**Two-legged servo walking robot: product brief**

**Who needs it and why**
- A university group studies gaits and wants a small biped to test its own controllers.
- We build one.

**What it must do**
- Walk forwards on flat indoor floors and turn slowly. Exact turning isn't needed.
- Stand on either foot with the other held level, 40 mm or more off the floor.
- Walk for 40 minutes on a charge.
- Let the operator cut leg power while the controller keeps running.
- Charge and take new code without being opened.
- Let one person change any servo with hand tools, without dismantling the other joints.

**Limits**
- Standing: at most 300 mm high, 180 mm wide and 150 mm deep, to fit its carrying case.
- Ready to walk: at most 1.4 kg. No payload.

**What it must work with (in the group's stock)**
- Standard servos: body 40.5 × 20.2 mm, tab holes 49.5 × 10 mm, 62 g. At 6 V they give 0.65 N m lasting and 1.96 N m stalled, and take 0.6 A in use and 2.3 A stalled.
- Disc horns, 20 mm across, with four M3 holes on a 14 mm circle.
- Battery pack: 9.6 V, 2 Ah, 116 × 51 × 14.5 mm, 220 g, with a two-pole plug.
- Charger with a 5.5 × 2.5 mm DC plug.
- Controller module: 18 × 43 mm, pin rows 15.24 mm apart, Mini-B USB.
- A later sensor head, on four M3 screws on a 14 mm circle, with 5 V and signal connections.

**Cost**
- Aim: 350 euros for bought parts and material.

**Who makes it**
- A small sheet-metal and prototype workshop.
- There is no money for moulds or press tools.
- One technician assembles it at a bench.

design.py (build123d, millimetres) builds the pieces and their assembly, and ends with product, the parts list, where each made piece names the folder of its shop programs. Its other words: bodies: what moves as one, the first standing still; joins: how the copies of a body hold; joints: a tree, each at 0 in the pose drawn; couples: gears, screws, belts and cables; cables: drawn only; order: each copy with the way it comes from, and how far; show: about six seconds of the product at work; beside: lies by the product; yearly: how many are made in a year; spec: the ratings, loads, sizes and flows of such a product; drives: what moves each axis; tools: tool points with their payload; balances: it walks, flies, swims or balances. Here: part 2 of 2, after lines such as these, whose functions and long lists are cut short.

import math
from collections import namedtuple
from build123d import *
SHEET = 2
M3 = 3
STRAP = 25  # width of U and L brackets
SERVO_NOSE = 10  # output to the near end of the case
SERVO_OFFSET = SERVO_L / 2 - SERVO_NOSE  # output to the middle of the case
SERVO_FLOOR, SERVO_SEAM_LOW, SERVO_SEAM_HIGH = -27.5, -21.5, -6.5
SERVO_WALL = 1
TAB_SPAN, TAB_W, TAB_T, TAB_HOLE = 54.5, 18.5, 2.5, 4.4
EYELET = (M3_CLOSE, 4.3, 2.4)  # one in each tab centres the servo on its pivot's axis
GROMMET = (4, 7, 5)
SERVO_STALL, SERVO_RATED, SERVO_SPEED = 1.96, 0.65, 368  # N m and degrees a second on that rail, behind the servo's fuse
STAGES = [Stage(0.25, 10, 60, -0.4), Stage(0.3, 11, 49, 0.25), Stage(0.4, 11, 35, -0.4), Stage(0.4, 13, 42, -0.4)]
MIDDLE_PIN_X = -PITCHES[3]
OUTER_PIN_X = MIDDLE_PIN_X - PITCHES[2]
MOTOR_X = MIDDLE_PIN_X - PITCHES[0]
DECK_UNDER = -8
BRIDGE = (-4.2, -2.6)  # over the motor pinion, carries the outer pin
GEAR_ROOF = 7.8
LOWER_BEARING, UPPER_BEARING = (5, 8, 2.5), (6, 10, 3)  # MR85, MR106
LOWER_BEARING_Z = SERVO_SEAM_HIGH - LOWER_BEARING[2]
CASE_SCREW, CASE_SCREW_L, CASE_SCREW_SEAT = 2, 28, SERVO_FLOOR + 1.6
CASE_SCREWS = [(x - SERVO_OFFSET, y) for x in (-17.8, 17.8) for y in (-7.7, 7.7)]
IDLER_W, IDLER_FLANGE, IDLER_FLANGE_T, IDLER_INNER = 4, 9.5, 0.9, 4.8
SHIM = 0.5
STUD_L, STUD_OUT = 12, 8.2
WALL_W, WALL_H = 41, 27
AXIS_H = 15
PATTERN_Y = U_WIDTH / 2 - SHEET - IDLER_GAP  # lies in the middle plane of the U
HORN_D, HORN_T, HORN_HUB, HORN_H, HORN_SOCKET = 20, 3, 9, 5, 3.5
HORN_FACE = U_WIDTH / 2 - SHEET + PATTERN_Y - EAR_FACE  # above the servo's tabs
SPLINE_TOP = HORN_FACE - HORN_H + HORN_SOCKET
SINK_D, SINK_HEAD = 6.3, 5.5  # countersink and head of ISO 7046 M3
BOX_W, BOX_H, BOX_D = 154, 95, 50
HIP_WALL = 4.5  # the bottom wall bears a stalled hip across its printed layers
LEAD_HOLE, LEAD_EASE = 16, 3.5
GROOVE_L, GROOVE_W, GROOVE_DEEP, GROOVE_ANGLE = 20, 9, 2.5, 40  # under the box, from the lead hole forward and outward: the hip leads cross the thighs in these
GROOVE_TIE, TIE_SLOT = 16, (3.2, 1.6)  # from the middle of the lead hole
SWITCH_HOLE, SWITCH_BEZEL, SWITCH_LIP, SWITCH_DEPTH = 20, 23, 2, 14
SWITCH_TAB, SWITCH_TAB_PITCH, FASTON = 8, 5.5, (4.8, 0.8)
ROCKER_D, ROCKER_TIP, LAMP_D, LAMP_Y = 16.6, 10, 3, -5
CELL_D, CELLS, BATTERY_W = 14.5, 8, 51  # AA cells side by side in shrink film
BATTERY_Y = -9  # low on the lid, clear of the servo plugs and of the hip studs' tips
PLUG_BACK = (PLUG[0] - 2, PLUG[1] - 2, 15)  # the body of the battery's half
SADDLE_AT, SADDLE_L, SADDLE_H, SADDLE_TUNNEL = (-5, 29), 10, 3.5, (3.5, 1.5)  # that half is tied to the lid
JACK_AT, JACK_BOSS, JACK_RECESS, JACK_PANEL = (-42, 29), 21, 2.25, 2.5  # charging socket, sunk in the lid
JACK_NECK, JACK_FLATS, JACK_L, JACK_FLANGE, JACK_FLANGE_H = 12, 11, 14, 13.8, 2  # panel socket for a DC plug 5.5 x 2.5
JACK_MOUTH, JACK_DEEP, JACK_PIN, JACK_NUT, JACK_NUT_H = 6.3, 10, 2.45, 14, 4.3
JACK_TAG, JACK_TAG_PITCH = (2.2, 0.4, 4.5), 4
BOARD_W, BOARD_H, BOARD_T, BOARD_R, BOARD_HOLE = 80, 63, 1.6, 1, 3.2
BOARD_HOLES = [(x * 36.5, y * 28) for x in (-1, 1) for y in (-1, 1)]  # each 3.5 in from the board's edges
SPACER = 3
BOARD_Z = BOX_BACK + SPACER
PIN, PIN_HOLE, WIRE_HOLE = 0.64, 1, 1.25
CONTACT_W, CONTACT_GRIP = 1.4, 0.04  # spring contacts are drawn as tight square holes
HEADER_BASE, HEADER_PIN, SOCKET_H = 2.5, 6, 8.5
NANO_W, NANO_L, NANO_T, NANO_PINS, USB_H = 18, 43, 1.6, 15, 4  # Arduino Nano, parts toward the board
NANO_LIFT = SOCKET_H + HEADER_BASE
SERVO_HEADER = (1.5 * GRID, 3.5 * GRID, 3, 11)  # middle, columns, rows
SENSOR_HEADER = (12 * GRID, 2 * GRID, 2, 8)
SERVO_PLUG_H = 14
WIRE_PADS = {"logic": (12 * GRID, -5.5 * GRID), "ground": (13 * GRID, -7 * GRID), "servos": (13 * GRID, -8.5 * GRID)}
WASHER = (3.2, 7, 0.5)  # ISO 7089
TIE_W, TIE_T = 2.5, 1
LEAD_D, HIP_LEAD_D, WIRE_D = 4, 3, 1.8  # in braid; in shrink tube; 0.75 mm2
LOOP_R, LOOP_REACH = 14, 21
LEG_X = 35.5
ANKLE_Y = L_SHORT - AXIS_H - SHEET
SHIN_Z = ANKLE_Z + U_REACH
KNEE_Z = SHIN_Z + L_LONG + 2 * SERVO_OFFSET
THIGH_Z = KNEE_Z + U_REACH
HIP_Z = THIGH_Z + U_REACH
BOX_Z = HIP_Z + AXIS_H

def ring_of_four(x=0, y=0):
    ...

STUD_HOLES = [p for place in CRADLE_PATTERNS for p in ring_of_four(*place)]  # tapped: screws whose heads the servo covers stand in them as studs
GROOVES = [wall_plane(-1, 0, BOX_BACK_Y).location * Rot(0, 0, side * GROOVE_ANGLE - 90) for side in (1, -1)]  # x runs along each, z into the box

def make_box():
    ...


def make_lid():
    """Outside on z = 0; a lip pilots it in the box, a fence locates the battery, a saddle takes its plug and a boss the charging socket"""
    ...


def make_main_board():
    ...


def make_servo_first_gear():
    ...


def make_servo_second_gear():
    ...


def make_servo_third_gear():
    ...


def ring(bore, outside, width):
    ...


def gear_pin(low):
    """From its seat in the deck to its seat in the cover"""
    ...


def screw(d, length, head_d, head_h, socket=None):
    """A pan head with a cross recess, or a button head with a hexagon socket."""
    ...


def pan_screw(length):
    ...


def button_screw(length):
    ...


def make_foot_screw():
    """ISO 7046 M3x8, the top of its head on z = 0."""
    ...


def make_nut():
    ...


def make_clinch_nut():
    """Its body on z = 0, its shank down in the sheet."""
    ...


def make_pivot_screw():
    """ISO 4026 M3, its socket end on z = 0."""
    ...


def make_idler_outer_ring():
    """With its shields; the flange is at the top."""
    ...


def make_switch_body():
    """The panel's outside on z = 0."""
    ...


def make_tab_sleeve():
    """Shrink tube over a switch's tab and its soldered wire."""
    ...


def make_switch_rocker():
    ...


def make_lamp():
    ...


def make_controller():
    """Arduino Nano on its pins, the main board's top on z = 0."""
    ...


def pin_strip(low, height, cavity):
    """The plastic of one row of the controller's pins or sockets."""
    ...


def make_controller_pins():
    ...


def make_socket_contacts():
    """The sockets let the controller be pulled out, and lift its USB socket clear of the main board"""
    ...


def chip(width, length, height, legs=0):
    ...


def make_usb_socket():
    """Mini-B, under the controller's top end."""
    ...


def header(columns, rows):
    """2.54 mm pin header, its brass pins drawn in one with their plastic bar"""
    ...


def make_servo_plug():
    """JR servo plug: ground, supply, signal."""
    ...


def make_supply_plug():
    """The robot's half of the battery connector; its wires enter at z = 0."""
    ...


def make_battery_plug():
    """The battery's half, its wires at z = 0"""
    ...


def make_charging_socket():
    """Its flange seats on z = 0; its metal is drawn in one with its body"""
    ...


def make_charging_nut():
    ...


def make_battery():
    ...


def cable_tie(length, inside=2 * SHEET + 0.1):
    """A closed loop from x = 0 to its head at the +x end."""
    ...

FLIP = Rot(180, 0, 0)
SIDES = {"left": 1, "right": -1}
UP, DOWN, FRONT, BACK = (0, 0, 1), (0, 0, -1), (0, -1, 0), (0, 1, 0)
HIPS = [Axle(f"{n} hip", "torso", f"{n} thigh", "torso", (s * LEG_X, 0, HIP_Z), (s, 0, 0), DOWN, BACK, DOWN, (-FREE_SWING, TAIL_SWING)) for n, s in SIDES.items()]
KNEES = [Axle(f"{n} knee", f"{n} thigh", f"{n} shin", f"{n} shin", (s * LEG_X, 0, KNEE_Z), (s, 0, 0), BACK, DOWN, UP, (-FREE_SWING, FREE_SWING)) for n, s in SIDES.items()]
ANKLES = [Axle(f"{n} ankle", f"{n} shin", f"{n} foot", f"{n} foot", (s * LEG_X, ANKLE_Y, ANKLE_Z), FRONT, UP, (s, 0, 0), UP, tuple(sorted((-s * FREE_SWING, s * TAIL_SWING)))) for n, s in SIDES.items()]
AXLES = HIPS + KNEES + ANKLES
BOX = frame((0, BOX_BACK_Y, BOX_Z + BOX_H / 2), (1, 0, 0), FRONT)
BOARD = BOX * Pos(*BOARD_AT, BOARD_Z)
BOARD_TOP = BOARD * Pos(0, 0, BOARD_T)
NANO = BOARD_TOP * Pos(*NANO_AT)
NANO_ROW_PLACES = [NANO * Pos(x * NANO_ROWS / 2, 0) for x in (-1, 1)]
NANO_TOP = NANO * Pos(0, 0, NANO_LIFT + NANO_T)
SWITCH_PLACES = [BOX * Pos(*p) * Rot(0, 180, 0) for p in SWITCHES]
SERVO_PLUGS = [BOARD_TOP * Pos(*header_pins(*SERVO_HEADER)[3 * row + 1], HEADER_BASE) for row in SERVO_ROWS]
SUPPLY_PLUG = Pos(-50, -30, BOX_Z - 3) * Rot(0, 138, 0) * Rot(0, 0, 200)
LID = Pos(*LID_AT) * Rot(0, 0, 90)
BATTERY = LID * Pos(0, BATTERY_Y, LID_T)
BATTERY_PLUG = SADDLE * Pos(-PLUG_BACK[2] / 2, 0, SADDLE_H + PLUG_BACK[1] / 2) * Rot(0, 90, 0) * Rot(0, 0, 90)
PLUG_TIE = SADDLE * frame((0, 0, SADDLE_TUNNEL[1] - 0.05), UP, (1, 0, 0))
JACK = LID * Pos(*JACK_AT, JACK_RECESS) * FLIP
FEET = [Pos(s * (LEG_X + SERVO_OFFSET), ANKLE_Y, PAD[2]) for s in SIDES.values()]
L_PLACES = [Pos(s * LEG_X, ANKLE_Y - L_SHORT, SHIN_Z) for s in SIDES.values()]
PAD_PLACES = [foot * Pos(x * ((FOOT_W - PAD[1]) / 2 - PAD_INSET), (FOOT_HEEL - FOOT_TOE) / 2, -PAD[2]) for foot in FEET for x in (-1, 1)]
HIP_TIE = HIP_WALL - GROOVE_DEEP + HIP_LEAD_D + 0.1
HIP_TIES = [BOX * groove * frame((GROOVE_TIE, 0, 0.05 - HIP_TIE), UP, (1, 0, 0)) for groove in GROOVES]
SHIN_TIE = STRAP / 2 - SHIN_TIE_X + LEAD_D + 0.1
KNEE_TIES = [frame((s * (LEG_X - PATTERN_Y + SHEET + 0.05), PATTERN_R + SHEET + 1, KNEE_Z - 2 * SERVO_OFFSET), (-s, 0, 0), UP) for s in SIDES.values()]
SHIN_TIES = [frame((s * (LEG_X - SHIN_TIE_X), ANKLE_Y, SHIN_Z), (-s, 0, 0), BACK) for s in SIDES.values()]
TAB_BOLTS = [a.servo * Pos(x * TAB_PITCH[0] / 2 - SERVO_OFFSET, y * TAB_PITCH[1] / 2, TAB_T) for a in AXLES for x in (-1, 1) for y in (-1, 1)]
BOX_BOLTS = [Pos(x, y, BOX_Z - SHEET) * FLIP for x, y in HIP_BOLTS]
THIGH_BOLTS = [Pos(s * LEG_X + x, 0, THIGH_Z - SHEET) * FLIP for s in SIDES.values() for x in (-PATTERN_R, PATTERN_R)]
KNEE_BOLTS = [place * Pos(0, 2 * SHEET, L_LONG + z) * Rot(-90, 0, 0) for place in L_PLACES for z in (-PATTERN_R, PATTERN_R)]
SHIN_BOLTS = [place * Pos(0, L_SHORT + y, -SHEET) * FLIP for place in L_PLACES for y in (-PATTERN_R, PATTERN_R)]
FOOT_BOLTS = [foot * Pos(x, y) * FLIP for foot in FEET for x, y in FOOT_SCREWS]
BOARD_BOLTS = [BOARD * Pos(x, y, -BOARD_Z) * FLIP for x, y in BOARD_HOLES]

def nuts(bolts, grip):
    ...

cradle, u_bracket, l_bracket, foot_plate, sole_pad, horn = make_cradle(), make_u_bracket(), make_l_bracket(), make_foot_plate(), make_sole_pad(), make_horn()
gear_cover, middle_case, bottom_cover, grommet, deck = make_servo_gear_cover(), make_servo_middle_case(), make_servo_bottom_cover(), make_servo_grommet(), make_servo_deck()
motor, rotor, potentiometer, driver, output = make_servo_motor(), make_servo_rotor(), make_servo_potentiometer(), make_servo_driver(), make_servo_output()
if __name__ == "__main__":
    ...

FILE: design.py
    first_gear, second_gear, third_gear = make_servo_first_gear(), make_servo_second_gear(), make_servo_third_gear()
    middle_pin, outer_pin, lower_bearing, upper_bearing = gear_pin(DECK_UNDER), gear_pin(BRIDGE[1] - 1.2), ring(*LOWER_BEARING), ring(*UPPER_BEARING)
    case_screw, lid_screw, foot_screw, nut = screw(CASE_SCREW, CASE_SCREW_L, 3.2, 1.4), screw(2.9, 13, 5.5, 2.4), make_foot_screw(), make_nut()
    pan_6, pan_8, pan_10, pan_12, button_5 = pan_screw(6), pan_screw(8), pan_screw(10), pan_screw(12), button_screw(5)
    pivot_screw, clinch_nut, eyelet = make_pivot_screw(), make_clinch_nut(), ring(*EYELET)
    idler_inner, idler_outer, shim, spacer, washer = ring(M3, IDLER_INNER, IDLER_W), make_idler_outer_ring(), ring(M3, 6, SHIM), ring(BOARD_HOLE, 6, SPACER), ring(*WASHER)
    switch_body, rocker, lamp, tab_sleeve = make_switch_body(), make_switch_rocker(), make_lamp(), make_tab_sleeve()
    pin_row, contact_row, servo_plug = make_controller_pins(), make_socket_contacts(), make_servo_plug()
    pin_bar, socket_strip = pin_strip(SOCKET_H, HEADER_BASE, PIN), pin_strip(0, SOCKET_H, CONTACT_W)
    hip_tie, knee_tie, shin_tie = cable_tie(HIP_TIE, HIP_LEAD_D + 0.1), cable_tie(SHEET + LEAD_D + 0.1), cable_tie(SHIN_TIE)
    plug_tie = cable_tie(SADDLE_H - SADDLE_TUNNEL[1] + PLUG_BACK[1] + 0.1, PLUG_BACK[0] + 0.1)

    assembly = Compound(children=[
        BOX * make_box(),  # Box-1
        *[a.cradle * cradle for a in AXLES],  # Cradle
        *[a.u * u_bracket for a in AXLES],  # U bracket
        *[place * l_bracket for place in L_PLACES],  # L bracket
        *[place * foot_plate for place in FEET],  # Foot plate
        *[place * sole_pad for place in PAD_PLACES],  # Sole pad
        *[a.servo * Pos(0, 0, HORN_FACE) * FLIP * horn for a in AXLES],  # Horn
        *[a.servo * gear_cover for a in AXLES],  # Servo gear cover
        *[a.servo * middle_case for a in AXLES],  # Servo middle case
        *[a.servo * bottom_cover for a in AXLES],  # Servo bottom cover
        *[a.servo * grommet for a in AXLES],  # Servo grommet
        *[a.servo * deck for a in AXLES],  # Servo deck
        *[a.servo * motor for a in AXLES],  # Servo motor
        *[a.servo * rotor for a in AXLES],  # Servo rotor
        *[a.servo * first_gear for a in AXLES],  # Servo first gear
        *[a.servo * second_gear for a in AXLES],  # Servo second gear
        *[a.servo * third_gear for a in AXLES],  # Servo third gear
        *[a.servo * output for a in AXLES],  # Servo output
        *[a.servo * Pos(MIDDLE_PIN_X, 0) * middle_pin for a in AXLES],  # Servo middle pin
        *[a.servo * Pos(OUTER_PIN_X, 0) * outer_pin for a in AXLES],  # Servo outer pin
        *[a.servo * Pos(0, 0, LOWER_BEARING_Z) * lower_bearing for a in AXLES],  # Servo lower bearing
        *[a.servo * Pos(0, 0, GEAR_ROOF) * upper_bearing for a in AXLES],  # Servo upper bearing
        *[a.servo * potentiometer for a in AXLES],  # Servo potentiometer
        *[a.servo * driver for a in AXLES],  # Servo driver
        *[a.servo * Pos(x, y, CASE_SCREW_SEAT) * FLIP * case_screw for a in AXLES for x, y in CASE_SCREWS],  # Servo case screw
        *[a.servo * Pos(0, 0, HORN_FACE) * pan_6 for a in AXLES],  # Spline screw
        *[a.servo * Pos(x, y, HORN_FACE + SHEET) * button_5 for a in AXLES for x, y in ring_of_four()],  # Horn screw
        *[place * Pos(0, 0, -TAB_T) * eyelet for k, place in enumerate(TAB_BOLTS) if k % 4 in (0, 3)],  # Tab eyelet
        *[place * pan_8 for place in TAB_BOLTS],  # Tab screw
        *[place * nut for place in nuts(TAB_BOLTS, TAB_T + SHEET)],  # Tab nut
        *[a.pivot * Pos(0, 0, -SHEET) * FLIP * clinch_nut for a in AXLES],  # Pivot clinch nut
        *[a.pivot * Pos(0, 0, STUD_OUT) * pivot_screw for a in AXLES],  # Pivot screw
        *[a.pivot * shim for a in AXLES],  # Pivot shim
        *[a.pivot * Pos(0, 0, SHIM) * idler_inner for a in AXLES],  # Idler inner ring
        *[a.pivot * Pos(0, 0, SHIM) * idler_outer for a in AXLES],  # Idler outer ring
        *[a.pivot * Pos(0, 0, SHIM + IDLER_W) * nut for a in AXLES],  # Pivot nut
        *[place * pan_12 for place in BOX_BOLTS],  # Box screw
        *[place * washer for place in nuts(BOX_BOLTS, SHEET + HIP_WALL)],  # Box washer
        *[place * nut for place in nuts(BOX_BOLTS, SHEET + HIP_WALL + WASHER[2])],  # Box nut
        *[place * pan_10 for place in THIGH_BOLTS],  # Thigh screw
        *[place * nut for place in nuts(THIGH_BOLTS, 2 * SHEET)],  # Thigh nut
        *[place * pan_8 for place in KNEE_BOLTS + SHIN_BOLTS],  # Shin screw
        *[place * nut for place in nuts(KNEE_BOLTS + SHIN_BOLTS, 2 * SHEET)],  # Shin nut
        *[place * foot_screw for place in FOOT_BOLTS],  # Foot screw
        *[place * nut for place in nuts(FOOT_BOLTS, 2 * SHEET)],  # Foot nut
        *[place * hip_tie for place in HIP_TIES],  # Hip cable tie
        *[place * knee_tie for place in KNEE_TIES],  # Knee cable tie
        *[place * shin_tie for place in SHIN_TIES],  # Shin cable tie
        BOARD * make_main_board(),  # Main board-1
        *[BOARD * Pos(x, y, -SPACER) * spacer for x, y in BOARD_HOLES],  # Board spacer
        *[place * pan_10 for place in BOARD_BOLTS],  # Board screw
        *[place * nut for place in nuts(BOARD_BOLTS, BOARD_Z + BOARD_T)],  # Board nut
        *[place * socket_strip for place in NANO_ROW_PLACES],  # Socket strip
        *[place * contact_row for place in NANO_ROW_PLACES],  # Socket contacts
        NANO * make_controller(),  # Controller-1
        *[place * pin_row for place in NANO_ROW_PLACES],  # Controller pins
        *[place * pin_bar for place in NANO_ROW_PLACES],  # Controller pin bar
        NANO * Pos(0, NANO_L / 2 - 3, NANO_LIFT) * make_usb_socket(),  # Controller USB socket-1
        NANO * Pos(0, -2, NANO_LIFT) * FLIP * Rot(0, 0, 45) * chip(7, 7, 1.2),  # Controller processor-1
        NANO_TOP * Pos(0, 12.5) * chip(4, 10, 1.5, legs=8),  # Controller USB chip-1
        NANO_TOP * Pos(2.5, -9.5) * Rot(0, 0, 90) * chip(3.5, 6.5, 1.6, legs=3),  # Controller regulator-1
        NANO_TOP * Pos(-3, -9.5) * chip(1.8, 3.5, 1.6),  # Controller capacitor-1
        BOARD_TOP * Pos(*SERVO_HEADER[:2]) * header(*SERVO_HEADER[2:]),  # Servo header-1
        BOARD_TOP * Pos(*SENSOR_HEADER[:2]) * header(*SENSOR_HEADER[2:]),  # Sensor header-1
        *[place * servo_plug for place in SERVO_PLUGS],  # Servo plug
        *[place * switch_body for place in SWITCH_PLACES],  # Switch body
        *[place * rocker for place in SWITCH_PLACES],  # Switch rocker
        *[place * Pos(0, k * SWITCH_TAB_PITCH, -SWITCH_DEPTH) * tab_sleeve for place in SWITCH_PLACES for k in (-1, 0, 1)],  # Tab sleeve
        SWITCH_PLACES[0] * lamp,  # Green lamp-1
        SWITCH_PLACES[1] * lamp,  # Blue lamp-1
        SUPPLY_PLUG * make_supply_plug(),  # Supply plug-1
        LID * make_lid(),  # Lid-1
        BATTERY * make_battery(),  # Battery-1
        BATTERY_PLUG * make_battery_plug(),  # Battery plug-1
        PLUG_TIE * plug_tie,  # Plug cable tie-1
        JACK * make_charging_socket(),  # Charging socket-1
        JACK * make_charging_nut(),  # Charging nut-1
        *[LID * Pos(-30 - 10 * k, -BOX_H / 2 - 18, 2.75) * Rot(90, 0, 0) * lid_screw for k in range(4)],  # Lid screw
    ])


SERVO = "hobby servo standard 62 g, digital, metal gears, 180 deg, 2 N m at 6 V"
IDLER = "flanged ball bearing F693ZZ, 3 x 8 x 4"
CONTROLLER = "Arduino Nano v3 module"
SOCKET = "socket strip, 1 row of 15, 2.54 mm, 8.5 high"
SWITCH = "round rocker switch with LED, hole 20, 16 A 12 V"
CHARGER = "panel socket for a DC plug 5.5 x 2.5, 2 poles, 5 A, M12 x 1 neck with nut"
TIE = {"bought": "cable tie 2.5 x 100, nylon, 80 N", "material": "pa66", "finish": "black plastic", "grams": 0.3, "flexible": True}
ALUMINIUM = {"material": "aluminium 5052-H32", "finish": "anodised aluminium"}
SERVO_PARTS = {  # material, finish, grams, copies in one servo
    "Servo gear cover": ("pa6, glass-filled", "black plastic", 6, 1),
    "Servo middle case": ("aluminium", "#b41f2e paint", 5.5, 1),
    "Servo bottom cover": ("pa6, glass-filled", "black plastic", 2.3, 1),
    "Servo grommet": ("rubber", "black rubber", 0.2, 1),
    "Servo deck": ("pa6, glass-filled", "black plastic", 1.6, 1),
    "Servo motor": ("steel", "zinc steel", 13, 1),
    "Servo rotor": ("copper", "copper", 4.5, 1),
    "Servo first gear": ("aluminium", "aluminium", 0.8, 1),
    "Servo second gear": ("brass", "brass", 3.3, 1),
    "Servo third gear": ("brass", "brass", 3.9, 1),
    "Servo output": ("steel", "steel", 12, 1),
    "Servo middle pin": ("steel", "steel", 0.2, 1),
    "Servo outer pin": ("steel", "steel", 0.2, 1),
    "Servo lower bearing": ("steel", "steel", 0.4, 1),
    "Servo upper bearing": ("steel", "steel", 0.8, 1),
    "Servo potentiometer": ("pa6", "#2a4f9b plastic", 2, 1),
    "Servo driver": ("FR4", "green plastic", 2.5, 1),
    "Servo case screw": ("steel", "blackened steel", 0.7, 4),
}
GEAR_TRAIN = ["Servo rotor", "Servo first gear", "Servo second gear", "Servo third gear", "Servo output"]
CONTROLLER_PARTS = {  # material, finish, grams
    "Controller": ("FR4", "#1f3f9a plastic", 3),
    "Controller pins": ("brass", "zinc steel", 0.55),
    "Controller pin bar": ("pa6", "black plastic", 0.3),
    "Controller USB socket": ("steel", "steel", 0.8),
    "Controller processor": ("epoxy", "black plastic", 0.2),
    "Controller USB chip": ("epoxy", "dark grey plastic", 0.2),
    "Controller regulator": ("epoxy", "dark grey plastic", 0.1),
    "Controller capacitor": ("epoxy", "#d9a566 plastic", 0.1),
}
CONTROLLER_COPIES = [*[f"{name}-1" for name in CONTROLLER_PARTS], "Controller pins-2", "Controller pin bar-2"]


def copies(name, k, each=1):
    """The names of the k-th set of so many copies."""
    return [f"{name}-{k * each + i + 1}" for i in range(each)]


def servo_copies(k):
    return [c for name, part in SERVO_PARTS.items() for c in copies(name, k, part[3])]


def foot_copies(leg):
    return [*copies("Foot plate", leg), *copies("Sole pad", leg, 2), *copies("Foot screw", leg, 4), *copies("Foot nut", leg, 4)]


def tapped(start, end):
    return {"male": False, "d": M3, "pitch": 0.5, "from": start, "to": end}


def at(place, *point):
    return (place * Pos(*point)).position


# Every M3 thread is set with a removable thread locker of the kind that doesn't craze ABS
pieces = {
    "Box": {"folder": "box", "material": "ABS", "finish": "#23272d plastic"},
    "Lid": {"folder": "lid", "material": "ABS", "finish": "#23272d plastic"},
    "Cradle": {"folder": "cradle", **ALUMINIUM, "threads": [tapped((*p, 0), (*p, SHEET)) for p in STUD_HOLES]},
    "U bracket": {"folder": "u_bracket", **ALUMINIUM},
    "L bracket": {"folder": "l_bracket", **ALUMINIUM},
    "Foot plate": {"folder": "foot_plate", **ALUMINIUM},
    "Sole pad": {"folder": "sole_pad", "material": "rubber", "finish": "black rubber"},
    "Main board": {"folder": "main_board", "material": "FR4", "finish": "green"},
    **{name: {"bought": SERVO, "material": m, "finish": f, "grams": g} for name, (m, f, g, _) in SERVO_PARTS.items()},
    **{name: {"bought": CONTROLLER, "material": m, "finish": f, "grams": g} for name, (m, f, g) in CONTROLLER_PARTS.items()},
    "Horn": {"bought": "disc horn for 25T spline, 20 mm, four M3 on a circle of 14, aluminium", "material": "aluminium 6061-T6", "finish": "anodised aluminium", "grams": 2.4,
             "threads": [tapped((*p, 0), (*p, HORN_T)) for p in ring_of_four()]},
    "Tab eyelet": {"bought": "plain eyelet 3.1 x 4.3 x 2.4, brass", "material": "brass", "finish": "brass", "grams": 0.14},
    "Spline screw": {"bought": "ISO7045 M3x6", "finish": "blackened steel"},
    "Horn screw": {"bought": "ISO7380 M3x5", "finish": "blackened steel"},
    "Pivot screw": {"bought": f"ISO4026 M3x{STUD_L}", "finish": "zinc steel"},
    "Pivot clinch nut": {"bought": "CLINCH M3", "finish": "blackened steel"},
    **{name: {"bought": "ISO7045 M3x8"} for name in ("Tab screw", "Shin screw")},
    "Thigh screw": {"bought": "ISO7045 M3x10"},
    "Box screw": {"bought": "ISO7045 M3x12"},
    **{f"{name} nut": {"bought": "ISO4032 M3"} for name in ("Tab", "Pivot", "Box", "Thigh", "Shin", "Foot")},
    "Box washer": {"bought": "ISO7089 M3"},
    "Foot screw": {"bought": "countersunk screw ISO 7046 M3x8, cross recess", "material": "steel", "finish": "zinc steel", "grams": 0.5,
                   "threads": [{"male": True, "d": M3, "pitch": 0.5, "from": (0, 0, (M3 - SINK_D) / 2), "to": (0, 0, -8)}]},
    "Board screw": {"bought": "ISO7045 M3x10", "finish": "blackened steel"},
    "Board nut": {"bought": "ISO4032 M3", "finish": "blackened steel"},
    "Board spacer": {"bought": "round spacer M3 x 3, bore 3.2, outside 6, nylon", "material": "pa6", "finish": "black plastic", "grams": 0.07},
    "Lid screw": {"bought": "TAPPING 2.9x13"},
    "Pivot shim": {"bought": "shim ring 3 x 6 x 0.5, steel, DIN 988", "material": "steel strip, cold rolled", "finish": "steel", "grams": 0.08},
    "Idler inner ring": {"bought": IDLER, "material": "bearing steel 100Cr6", "finish": "steel", "grams": 0.3},
    "Idler outer ring": {"bought": IDLER, "material": "bearing steel 100Cr6", "finish": "steel", "grams": 0.6},
    **{f"{name} cable tie": TIE for name in ("Hip", "Knee", "Shin", "Plug")},
    "Tab sleeve": {"bought": "shrink tube 4.8, 2 to 1, 8 long", "material": "polyolefin", "finish": "black plastic", "grams": 0.05, "flexible": True},
    "Servo header": {"bought": "servo pin strip, 3 rows of 11, 2.54 mm, 3 A a pin", "material": "pa6", "finish": "black plastic", "grams": 2},
    "Sensor header": {"bought": "sensor pin strip, 2 rows of 8, 2.54 mm", "material": "pa6", "finish": "black plastic", "grams": 1},
    "Socket strip": {"bought": SOCKET, "material": "pa6", "finish": "black plastic", "grams": 0.55},
    "Socket contacts": {"bought": SOCKET, "material": "phosphor bronze", "finish": "gold", "grams": 0.1},
    "Servo plug": {"bought": "servo plug JR, 3 poles, 3 A", "material": "pa6", "finish": "black plastic", "grams": 0.5},
    "Switch body": {"bought": SWITCH, "material": "pa6", "finish": "black plastic", "grams": 4.6},
    "Switch rocker": {"bought": SWITCH, "material": "pc", "finish": "black plastic", "grams": 1.5},
    "Green lamp": {"bought": SWITCH, "material": "pc", "finish": "#12b07a plastic", "grams": 0.1},
    "Blue lamp": {"bought": SWITCH, "material": "pc", "finish": "#2450c8 plastic", "grams": 0.1},
    "Supply plug": {"bought": "Tamiya plug, 2 poles, 15 A, pin half", "material": "pa66", "finish": "white plastic", "grams": 3},
    "Battery plug": {"bought": "Tamiya plug, 2 poles, 15 A, socket half", "material": "pa66", "finish": "white plastic", "grams": 2.5},
    "Charging socket": {"bought": CHARGER, "material": "pa6, glass-filled", "finish": "black plastic", "grams": 2.5,
                        "threads": [{"male": True, "d": JACK_NECK, "pitch": 1, "from": (0, 0, -JACK_L), "to": (0, 0, 0)}]},
    "Charging nut": {"bought": CHARGER, "material": "brass, nickel-plated", "finish": "nickel", "grams": 2.1,
                     "threads": [{"male": False, "d": JACK_NECK, "pitch": 1, "from": (0, 0, -JACK_PANEL - JACK_NUT_H), "to": (0, 0, -JACK_PANEL)}]},
    "Battery": {"bought": "NiMH battery pack 8 x AA, 9.6 V, 2000 mAh, high-rate cells of 20 milliohm, with resettable fuse 7 A hold, 14 A trip", "material": "steel", "finish": "#2f8f4e plastic", "grams": 220},
}
pieces["Servo output"]["threads"] = [tapped((0, 0, SPLINE_TOP), (0, 0, SPLINE_TOP - 6.5))]

bodies = {"torso": []}
for leg, side in enumerate(SIDES):
    bodies[f"{side} thigh"] = [*copies("Thigh screw", leg, 2), *copies("Thigh nut", leg, 2)]
    bodies[f"{side} shin"] = [*copies("L bracket", leg), *copies("Knee cable tie", leg), *copies("Shin cable tie", leg),
                              *[c for name in ("Shin screw", "Shin nut") for k in (leg, leg + 2) for c in copies(name, k, 2)]]
    bodies[f"{side} foot"] = foot_copies(leg)

joints, couples, drives, joins = [], [], [], []
for k, a in enumerate(AXLES):
    train = [f"{name}-{k + 1}" for name in GEAR_TRAIN]
    bodies[a.servo_on] += [c for c in servo_copies(k) if c not in train] + copies("Tab eyelet", k, 2) + copies("Tab screw", k, 4) + copies("Tab nut", k, 4)
    bodies[a.servo_on] += [f"{name}-{k + 1}" for name in ("Cradle", "Pivot clinch nut", "Pivot screw", "Pivot shim", "Pivot nut", "Idler inner ring")]
    bodies[a.u_on] += [f"{name}-{k + 1}" for name in ("U bracket", "Horn", "Spline screw", "Servo output", "Idler outer ring")] + copies("Horn screw", k, 4)
    axis = Vector(FRONT if a in ANKLES else (1, 0, 0))
    joints.append({"name": a.name, "type": "hinge", "on": a.parent, "moves": a.child, "at": a.at, "axis": axis, "range": a.swing})
    drives.append({"joint": a.name, "by": [f"Servo motor-{k + 1}", train[0]], "rated": SERVO_RATED, "peak": SERVO_STALL, "speed": SERVO_SPEED, "brake": False})
    joins.append([f"Pivot clinch nut-{k + 1}", f"Cradle-{k + 1}", "press"])
    driver_joint = a.name
    for i, x in ((3, MIDDLE_PIN_X), (2, OUTER_PIN_X), (1, MIDDLE_PIN_X), (0, MOTOR_X)):
        name = GEAR_TRAIN[i].replace("Servo", a.name)
        bodies[name] = [train[i]]
        joints.append({"name": name, "type": "hinge", "on": a.servo_on, "moves": name, "at": at(a.servo, x, 0, 0), "axis": axis if a.servo_on == a.parent else -axis})
        couples.append({"follows": name, "drive": driver_joint, "ratio": -STAGES[i].wheel / STAGES[i].pinion, "between": [train[i], train[i + 1]]})
        driver_joint = name

for k, (name, lamp_copy) in enumerate((("servo switch", "Green lamp-1"), ("controller switch", "Blue lamp-1"))):
    bodies[name] = [f"Switch rocker-{k + 1}", lamp_copy]
    joints.append({"name": name, "type": "hinge", "on": "torso", "moves": name, "at": SWITCH_PLACES[k].position, "axis": (1, 0, 0), "range": (0, 2 * ROCKER_TIP),
                   "holds_by": [f"Switch rocker-{k + 1}", f"Switch body-{k + 1}"]})
    joins.append([f"Switch body-{k + 1}", "Box-1", "snap"])

bodies["supply plug"] = ["Supply plug-1"]
joints.append({"name": "supply plug", "type": "ball", "on": "torso", "moves": "supply plug", "at": SUPPLY_PLUG.position, "axis": SUPPLY_PLUG.z_axis.direction, "slack": True})

joins += [[f"Sole pad-{k + 1}", f"Foot plate-{k // 2 + 1}", "glue"] for k in range(4)]
joins += [[c, "Main board-1", "solder"] for c in ("Socket contacts-1", "Socket contacts-2", "Servo header-1", "Sensor header-1")]
joins += [[f"Servo plug-{k + 1}", "Servo header-1", "press"] for k in range(6)]  # spring contacts, pulled off by hand
joins += [[f"Controller pins-{k + 1}", f"Socket contacts-{k + 1}", "press"] for k in range(2)]  # spring contacts, pulled off by hand
joins += [[f"Knee cable tie-{leg + 1}", f"Cradle-{leg + 3}", "tie"] for leg in range(2)] + [[f"Shin cable tie-{leg + 1}", f"L bracket-{leg + 1}", "tie"] for leg in range(2)]
joins += [[f"Hip cable tie-{leg + 1}", "Box-1", "tie"] for leg in range(2)] + [["Plug cable tie-1", c, "tie"] for c in ("Lid-1", "Battery plug-1")]
joins += [[f"Tab sleeve-{k + 1}", f"Switch body-{k // 3 + 1}", "press"] for k in range(6)]  # shrunk on
joins.append(["Battery-1", "Lid-1", "glue"])  # double-sided foam tape, which peels off when the pack is changed


def put(names, way, travel=15):
    return {"put": names, "from": way, "travel": travel}


def cradle_steps(k):
    return [{"put": copies("Cradle", k)}, put(copies("Pivot clinch nut", k), AXLES[k].horn, 5)]


def servo_steps(k):
    """The centred servo takes its horn, drops between the ears and is screwed down while no U stands before its screws."""
    a, unit = AXLES[k], f"{AXLES[k].name} servo"
    return [
        {"group": unit, "steps": [{"put": servo_copies(k)}, put(copies("Horn", k), a.horn, 8), put(copies("Tab eyelet", k, 2), a.horn, 5)]},
        put([f"@{unit}"], a.opening, 40), put(copies("Tab screw", k, 4), a.horn, 30), put(copies("Tab nut", k, 4), -a.horn, 6),
    ]


def joint_steps(k):
    """The U is screwed to the horn, which centres its other bore; stud, shim and idler then go in through that bore."""
    a = AXLES[k]
    return [
        put(copies("Horn screw", k, 4), a.horn, 10), put(copies("Spline screw", k), a.horn, 10),
        put(copies("Pivot screw", k), -a.horn), put(copies("Pivot shim", k), -a.horn, 10),
        put(copies("Idler inner ring", k) + copies("Idler outer ring", k), -a.horn, 10), put(copies("Pivot nut", k), -a.horn, 5),
    ]


# Each link is finished on the bench, the links slide straight into one another, and each leg goes up to the box on its three studs.
# A bench pin through the empty 8 mm holes centres two brackets while their screws are drawn tight.
order = [{"put": ["Box-1"]}]
for leg, side in enumerate(SIDES):
    hip, knee, ankle = leg, leg + 2, leg + 4
    hip_u, knee_u, ankle_u = (copies("U bracket", k) for k in (hip, knee, ankle))
    order += [
        {"group": f"{side} leg", "steps": [
            *cradle_steps(knee), put(copies("Shin screw", leg, 2), BACK),
            {"group": f"{side} shin frame", "steps": [
                {"put": copies("L bracket", leg)}, put(ankle_u, DOWN), put(copies("Shin screw", leg + 2, 2), DOWN), put(copies("Shin nut", leg + 2, 2), UP, 8)]},
            put([f"@{side} shin frame"], FRONT, 50), put(copies("Shin nut", leg, 2), FRONT, 8), *servo_steps(knee),
            {"group": f"{side} sole", "steps": [
                *cradle_steps(ankle), put(copies("Foot plate", leg), DOWN), put(copies("Foot screw", leg, 4), DOWN), put(copies("Foot nut", leg, 4), UP, 8),
                put(copies("Sole pad", leg, 2), DOWN, 5), *servo_steps(ankle)]},
            put([f"@{side} sole"], DOWN, 30), *joint_steps(ankle),
            {"group": f"{side} thigh frame", "steps": [
                {"put": hip_u}, put(knee_u, DOWN), put(copies("Thigh screw", leg, 2), DOWN), put(copies("Thigh nut", leg, 2), UP, 8)]},
            put([f"@{side} thigh frame"], UP, 35), *joint_steps(knee),
            {"group": f"{side} hip cradle", "steps": [*cradle_steps(hip), put(copies("Box screw", leg, 3), DOWN), *servo_steps(hip)]},
            put([f"@{side} hip cradle"], UP, 30), *joint_steps(hip)]},
        put([f"@{side} leg"], DOWN), put(copies("Box washer", leg, 3), UP, 8), put(copies("Box nut", leg, 3), UP, 8),
    ]
order += [
    put(["Switch body-1", "Switch rocker-1", "Green lamp-1"], BACK, 30), put(["Switch body-2", "Switch rocker-2", "Blue lamp-1"], BACK, 30),
    put(copies("Tab sleeve", 0, 6), FRONT),
    {"group": "electronics", "steps": [{"put": ["Main board-1"]}, put(["Servo header-1", "Sensor header-1"], FRONT),
                                       *[put(copies("Socket strip", k) + copies("Socket contacts", k), FRONT) for k in range(2)], put(CONTROLLER_COPIES, FRONT)]},
    put(copies("Board screw", 0, 4), BACK), put(copies("Board spacer", 0, 4), FRONT), put(["@electronics"], FRONT, 55), put(copies("Board nut", 0, 4), FRONT, 8),
    *[put(copies("Servo plug", k), FRONT) for k in range(6)],
    {"put": [c for name in ("Hip", "Knee", "Shin") for c in copies(f"{name} cable tie", 0, 2)], "in_place": "tied"},
    put(["Supply plug-1"], FRONT, 30),
    {"group": "lid", "steps": [
        {"put": ["Lid-1"]}, put(["Charging socket-1"], DOWN, 25), put(["Charging nut-1"], UP, 20),
        put(["Battery-1"], UP, 20), put(["Battery plug-1"], UP, 20), {"put": ["Plug cable tie-1"], "in_place": "tied"}]},
    put(["@lid"], UP, 30), put(copies("Lid screw", 0, 4), UP, 10),
]


def cable(d, finish, *runs):
    """Runs are (body, points); a point is a place, or a place and the cable's direction there."""
    stations = [(body, *(p if len(tuple(p)) == 2 else (p, None))) for body, points in runs for p in points]
    places = [Vector(place) for _, place, _ in stations]
    steps = [(b - a).normalized() for a, b in zip(places, places[1:])]
    ways = [Vector(way) if way else steps[max(i - 1, 0)] + steps[min(i, len(steps) - 1)] for i, (_, _, way) in enumerate(stations)]
    return {"d": d, "finish": finish, "through": [[body, place, way.normalized()] for (body, _, _), place, way in zip(stations, places, ways)]}


def in_box(*points):
    """Places with their heights given from the box's underside."""
    return [(x, y, BOX_Z + z) for x, y, z in points]


def outlet(a):
    return at(a.servo, SERVO_NOSE - SERVO_WALL + GROMMET[0], 0, SERVO_SEAM_LOW), -a.tail


def terminal(switch, k):
    """Lamp return (1), load (0) or supply (-1)."""
    return at(SWITCH_PLACES[switch], 0, k * SWITCH_TAB_PITCH, -SWITCH_DEPTH - SWITCH_TAB)


def servo_lead(k, finish, spare):
    """From the servo up the inside of the leg, through the bottom wall, round its spare length and into its plug."""
    a = AXLES[k]
    s = SIDES[a.name.split()[0]]
    if a in HIPS:
        groove, height = BOX * GROOVES[HIPS.index(a)], GROOVE_DEEP - HIP_WALL - HIP_LEAD_D / 2  # tied in its groove, the lead lies above the thigh's swing
        inward = -groove.x_axis.direction
        runs = [("torso", [(outlet(a)[0], (-s * 0.12, -1, 0.4)), ((s * 18.5, -19.2, HIP_Z + 8.8), (-s * 0.35, 0, 0.94)),
                           *[(at(groove, r, 0, height), inward) for r in (GROOVE_TIE + TIE_W / 2, LEAD_HOLE / 2 + HIP_LEAD_D / 2)], ((s * 1.6, -0.3, BOX_Z + 10), UP)])]
    elif a in KNEES:
        runs = [(a.child, [outlet(a), (s * 18.5, -8, KNEE_Z + 22)]), (a.parent, [(s * 10, -16.5, THIGH_Z), (s * 3.4, -11, THIGH_Z + 11)]),
                ("torso", [(s * 2.3, -6.5, HIP_Z), ((s * 4.6, 0, BOX_Z + 2), UP)])]
    else:
        shin_tie = Vector(s * (LEG_X - STRAP / 2 - LEAD_D / 2 - 0.05), ANKLE_Y, SHIN_Z)
        knee_tie = (s * (LEG_X - PATTERN_Y - LEAD_D / 2 - 0.05), WALL_H - AXIS_H - LEAD_D / 2, KNEE_Z - 2 * SERVO_OFFSET)
        turn = outlet(a)[0] + Vector(-s * LOOP_R, -LOOP_R, 0)
        crown = (turn + shin_tie) / 2 + Vector(FRONT) * LOOP_REACH
        runs = [(a.child, [outlet(a), (turn, FRONT)]),
                (a.parent, [(crown, shin_tie - turn), (shin_tie + Vector(FRONT) * TIE_W, BACK), (shin_tie, BACK),
                            (s * 9.5, 9.5, SHIN_Z + 12), (knee_tie, UP), (s * 4.2, 10.5, KNEE_Z - 10), (s * 3, 10, KNEE_Z + 1)]),
                (a.parent.replace("shin", "thigh"), [(s * 2.2, 13, THIGH_Z)]), ("torso", [(s * 2.2, 9, HIP_Z), ((s * 2.2, 4.6, BOX_Z + 2), UP)])]
    plug = at(SERVO_PLUGS[k], 0, 0, SERVO_PLUG_H)
    return cable(HIP_LEAD_D if a in HIPS else LEAD_D, finish, *runs, ("torso", [*in_box(*spare), plug + Vector(-6, -7, -3), (plug, BACK)]))


BLACK, BRAID, RED, AMBER = "#1b1b21 plastic", "#5a2a2c plastic", "#c8323c plastic", "#b8521c plastic"
ARCH = in_box((-12, 1, 73), (8, 0, 83), (34, 0, 86), (57, 0, 79), (68.5, 1, 64), (67.5, 4, 51))
DROP = in_box((-54, -25.5, 3), (-61, -17, 15), (-64.5, -5, 32))
ARCH_SLEEVE, DROP_SLEEVE = in_box((-24, 1, 71), (-14.5, 1, 72.3)), in_box((-64.5, -1.5, 43), (-63.5, 0, 53))


def feed(finish, start, pad, shift):
    """From a switch through the amber sleeve to the board."""
    end = at(BOARD_TOP, *WIRE_PADS[pad], 0)
    return cable(WIRE_D, finish, ("torso", [*start, *[Vector(p) + Vector(shift) for p in ARCH_SLEEVE + ARCH[1:]], end + Vector(4, -8, 1), (end, BACK)]))


def battery_wire(finish, side, rest):
    start = at(SUPPLY_PLUG, side * 3, 0, 0), -SUPPLY_PLUG.z_axis.direction
    return cable(WIRE_D, finish, ("supply plug", [start]), ("torso", [*[Vector(p) + Vector(-side, 0, 0) for p in DROP + DROP_SLEEVE], *rest]))


def lid_wires(finish, side):
    """One pole, from the pack to its plug, and from the same crimp to the charging socket"""
    into = BATTERY_PLUG.z_axis.direction
    pack = at(BATTERY, -1.5 * CELL_D - side - 1, BATTERY_W / 2, CELL_D / 2 - 1), BATTERY.y_axis.direction
    tag = at(JACK, JACK_TAG[0] / 2, -side * JACK_TAG_PITCH, WIRE_D / 2 - JACK_L - JACK_TAG[2])
    return [cable(WIRE_D, finish, ("torso", [start, (at(BATTERY_PLUG, side * 3, up * WIRE_D / 2, 0), into)])) for start, up in ((pack, -1), ((tag, into), 1))]

# Rails
#   9.6 V, 2 Ah: NiMH pack with its 7 A resettable fuse, through the keyed Tamiya plugs (15 A) to both switches (16 A); thin-wall 0.75 mm2 wire (14 A), soldered to the tabs.
#     The charging socket (centre plus) lies on the pack behind that fuse, so the pack is charged with the lid on and both switches off
#   9.6 V switched (green, the stop): to J1, fuse F1 (12 A) with its crowbar diode, and two TPS51396A converters
#   6 V, 8 A, twice: one converter feeds both ankles and the right knee, the other both hips and the left knee. Three servos take 1.8 A in use, and 6.9 A
#     starting or stalled together; with all six at that peak the pack gives 12.2 A at 7 V.
#     Each row of the servo header has a resettable fuse (1.1 A hold, 2.2 A trip), which passes a start and opens on a blocked servo or a shorted lead
#   9.6 V switched (blue): to J2, a resettable fuse (0.2 A), a diode against a reversed supply and the controller's VIN, 50 mA; the return of both is J3
#   5 V, 100 mA: the controller's own regulator to the empty sensor header
# Each servo holds its H-bridge and potentiometer, and has one sleeved three-core lead (ground, 6 V, pulse):
#   left hip D8, right hip D7, left knee D6, right knee D5, left ankle D3, right ankle D2. There are no brakes.
# The hip leads are tied fast. The other four slide in the box's bottom wall, and draw up to 40 mm from their spare loops as the legs bend.
# Each ankle lead has a free loop of about 80 mm between grommet and shin tie; longer loops would cross between the legs and catch each other in a step.
cables = [
    servo_lead(0, BLACK, [(-4, 1, 22), (-18, 3, 31), (-24, 4, 45), (-20, 1, 60), (-7, -2, 69), (10, -2, 71)]),
    servo_lead(1, BLACK, [(-5, -4, 23), (-4, -4, 35), (6, -2, 44)]),
    servo_lead(2, BRAID, [(5, 3, 22), (0, 9, 43), (-12, 10, 53), (-25, 2, 54), (-33, -2, 41), (-30, -2, 26), (-17, 0, 21), (-3, -3, 25), (12, -3, 41)]),
    servo_lead(3, BRAID, [(-12, 5, 14), (-27, 10, 11), (-36, 12, 20), (-31, 15, 36), (-25, 12, 52), (-16, 8, 45), (-20, 8, 30), (-9, 5, 27), (9, 1, 47)]),
    servo_lead(4, BLACK, [(4, 8, 16), (-6, 15, 27), (-13, 16, 42), (-4, 13, 53), (9, 6, 46)]),
    servo_lead(5, BLACK, [(-3, 10, 15), (-13, 17, 21), (-14, 17, 33), (-1, 13, 36), (12, 5, 33), (19, 0, 41)]),
    battery_wire(RED, -1, [(terminal(1, -1), (0, 1, 1))]),
    battery_wire(RED, 1, [*in_box((-66, 0, 66)), (terminal(1, 1), (0, 1, 1))]),  # the return, red as well
    cable(WIRE_D, RED, ("torso", [(terminal(1, -1), (1, -1, -1)), *in_box((-50, 1, 61)), (terminal(0, -1), (1, 1, 0.5))])),
    cable(WIRE_D, BLACK, ("torso", [(terminal(1, 1), (1, -1, 0)), *in_box((-45, 2, 77)), (terminal(0, 1), (1, 1, 0))])),
    feed(RED, [(terminal(1, 0), (1, -1, 0)), *in_box((-45, 1, 70))], "logic", (0, -1, 0)),
    feed(RED, [(terminal(0, 0), (1, -1, 0))], "servos", (0, 0.5, -0.9)),
    feed(BLACK, [(terminal(0, 1), (1, -1, 0))], "ground", (0, 0.5, 0.9)),
    *[cable(4.2, AMBER, ("torso", run)) for run in (ARCH, DROP)],  # amber tape wound round the wires; it carries nothing
    *[cable(4.6, BLACK, ("torso", run)) for run in (ARCH_SLEEVE, DROP_SLEEVE)],  # shrink tube that bundles them, likewise
    *lid_wires(RED, -1), *lid_wires(BLACK, 1),
]

ROLL, TIP_OVER, PUSH = 14, 13, 40  # the push carries the weight well inside the standing sole before the other foot lifts
PUSH_TIME, LIFT_TIME, SWING_TIME = 0.4, 0.3, 0.6
STRIDE, HIGH_STEP = 20, 70


def gait(left_roll, right_roll, left, right, seconds):
    """Roll leans the robot to its left. Each leg swings forward by its angle, and its knee keeps the sole level."""
    return {"move": {"left ankle": left_roll, "right ankle": right_roll, "left hip": -left, "left knee": left, "right hip": -right, "right knee": right}, "seconds": seconds}


def step(stance, start, *swings):
    """On the left (1) or right (-1) foot: the other pushes off with its outer edge, lifts, swings, and takes the weight back on that edge."""
    push = (TIP_OVER, PUSH) if stance > 0 else (-PUSH, -TIP_OVER)
    lifted, end = (stance * ROLL, stance * ROLL), swings[-1]
    return [gait(*push, *start, PUSH_TIME), gait(*lifted, *start, LIFT_TIME), *[gait(*lifted, *legs, SWING_TIME) for legs in swings], gait(*push, *end, LIFT_TIME), gait(0, 0, *end, PUSH_TIME)]


LEVEL, RIGHT_AHEAD, LEFT_AHEAD = (0, 0), (-STRIDE, STRIDE), (STRIDE, -STRIDE)
show = [
    {"move": {"servo switch": 2 * ROCKER_TIP}, "seconds": 0.15}, {"move": {"controller switch": 2 * ROCKER_TIP}, "seconds": 0.15},
    *step(-1, LEVEL, (HIGH_STEP, 0), LEFT_AHEAD), *step(1, LEFT_AHEAD, RIGHT_AHEAD), *step(-1, RIGHT_AHEAD, LEVEL),
]

WALKING_GRAMS, LID_GRAMS = 1200, 270  # estimates: the whole robot, and its lid with the battery

product = {
    "name": "Six-servo biped walking robot",
    "yearly": 1,
    "pieces": pieces,
    "bodies": bodies,
    "joins": joins,
    "joints": joints,
    "couples": couples,
    "drives": drives,
    "tools": [{"on": "Box-1", "at": at(BOX, 0, BATTERY_Y, BOX_D - CELL_D / 2), "payload_kg": LID_GRAMS / 1000}],  # lid and battery are all that it carries
    "balances": True,
    "cables": cables,
    "order": order,
    "beside": ["Lid-1", "Battery-1", "Battery plug-1", "Plug cable tie-1", "Charging socket-1", "Charging nut-1", *copies("Lid screw", 0, 4)],
    "show": show,
    "spec": {"size": [None, None, BOX_Z + BOX_H], "volts": 9.6, "grams": WALKING_GRAMS - LID_GRAMS},
}
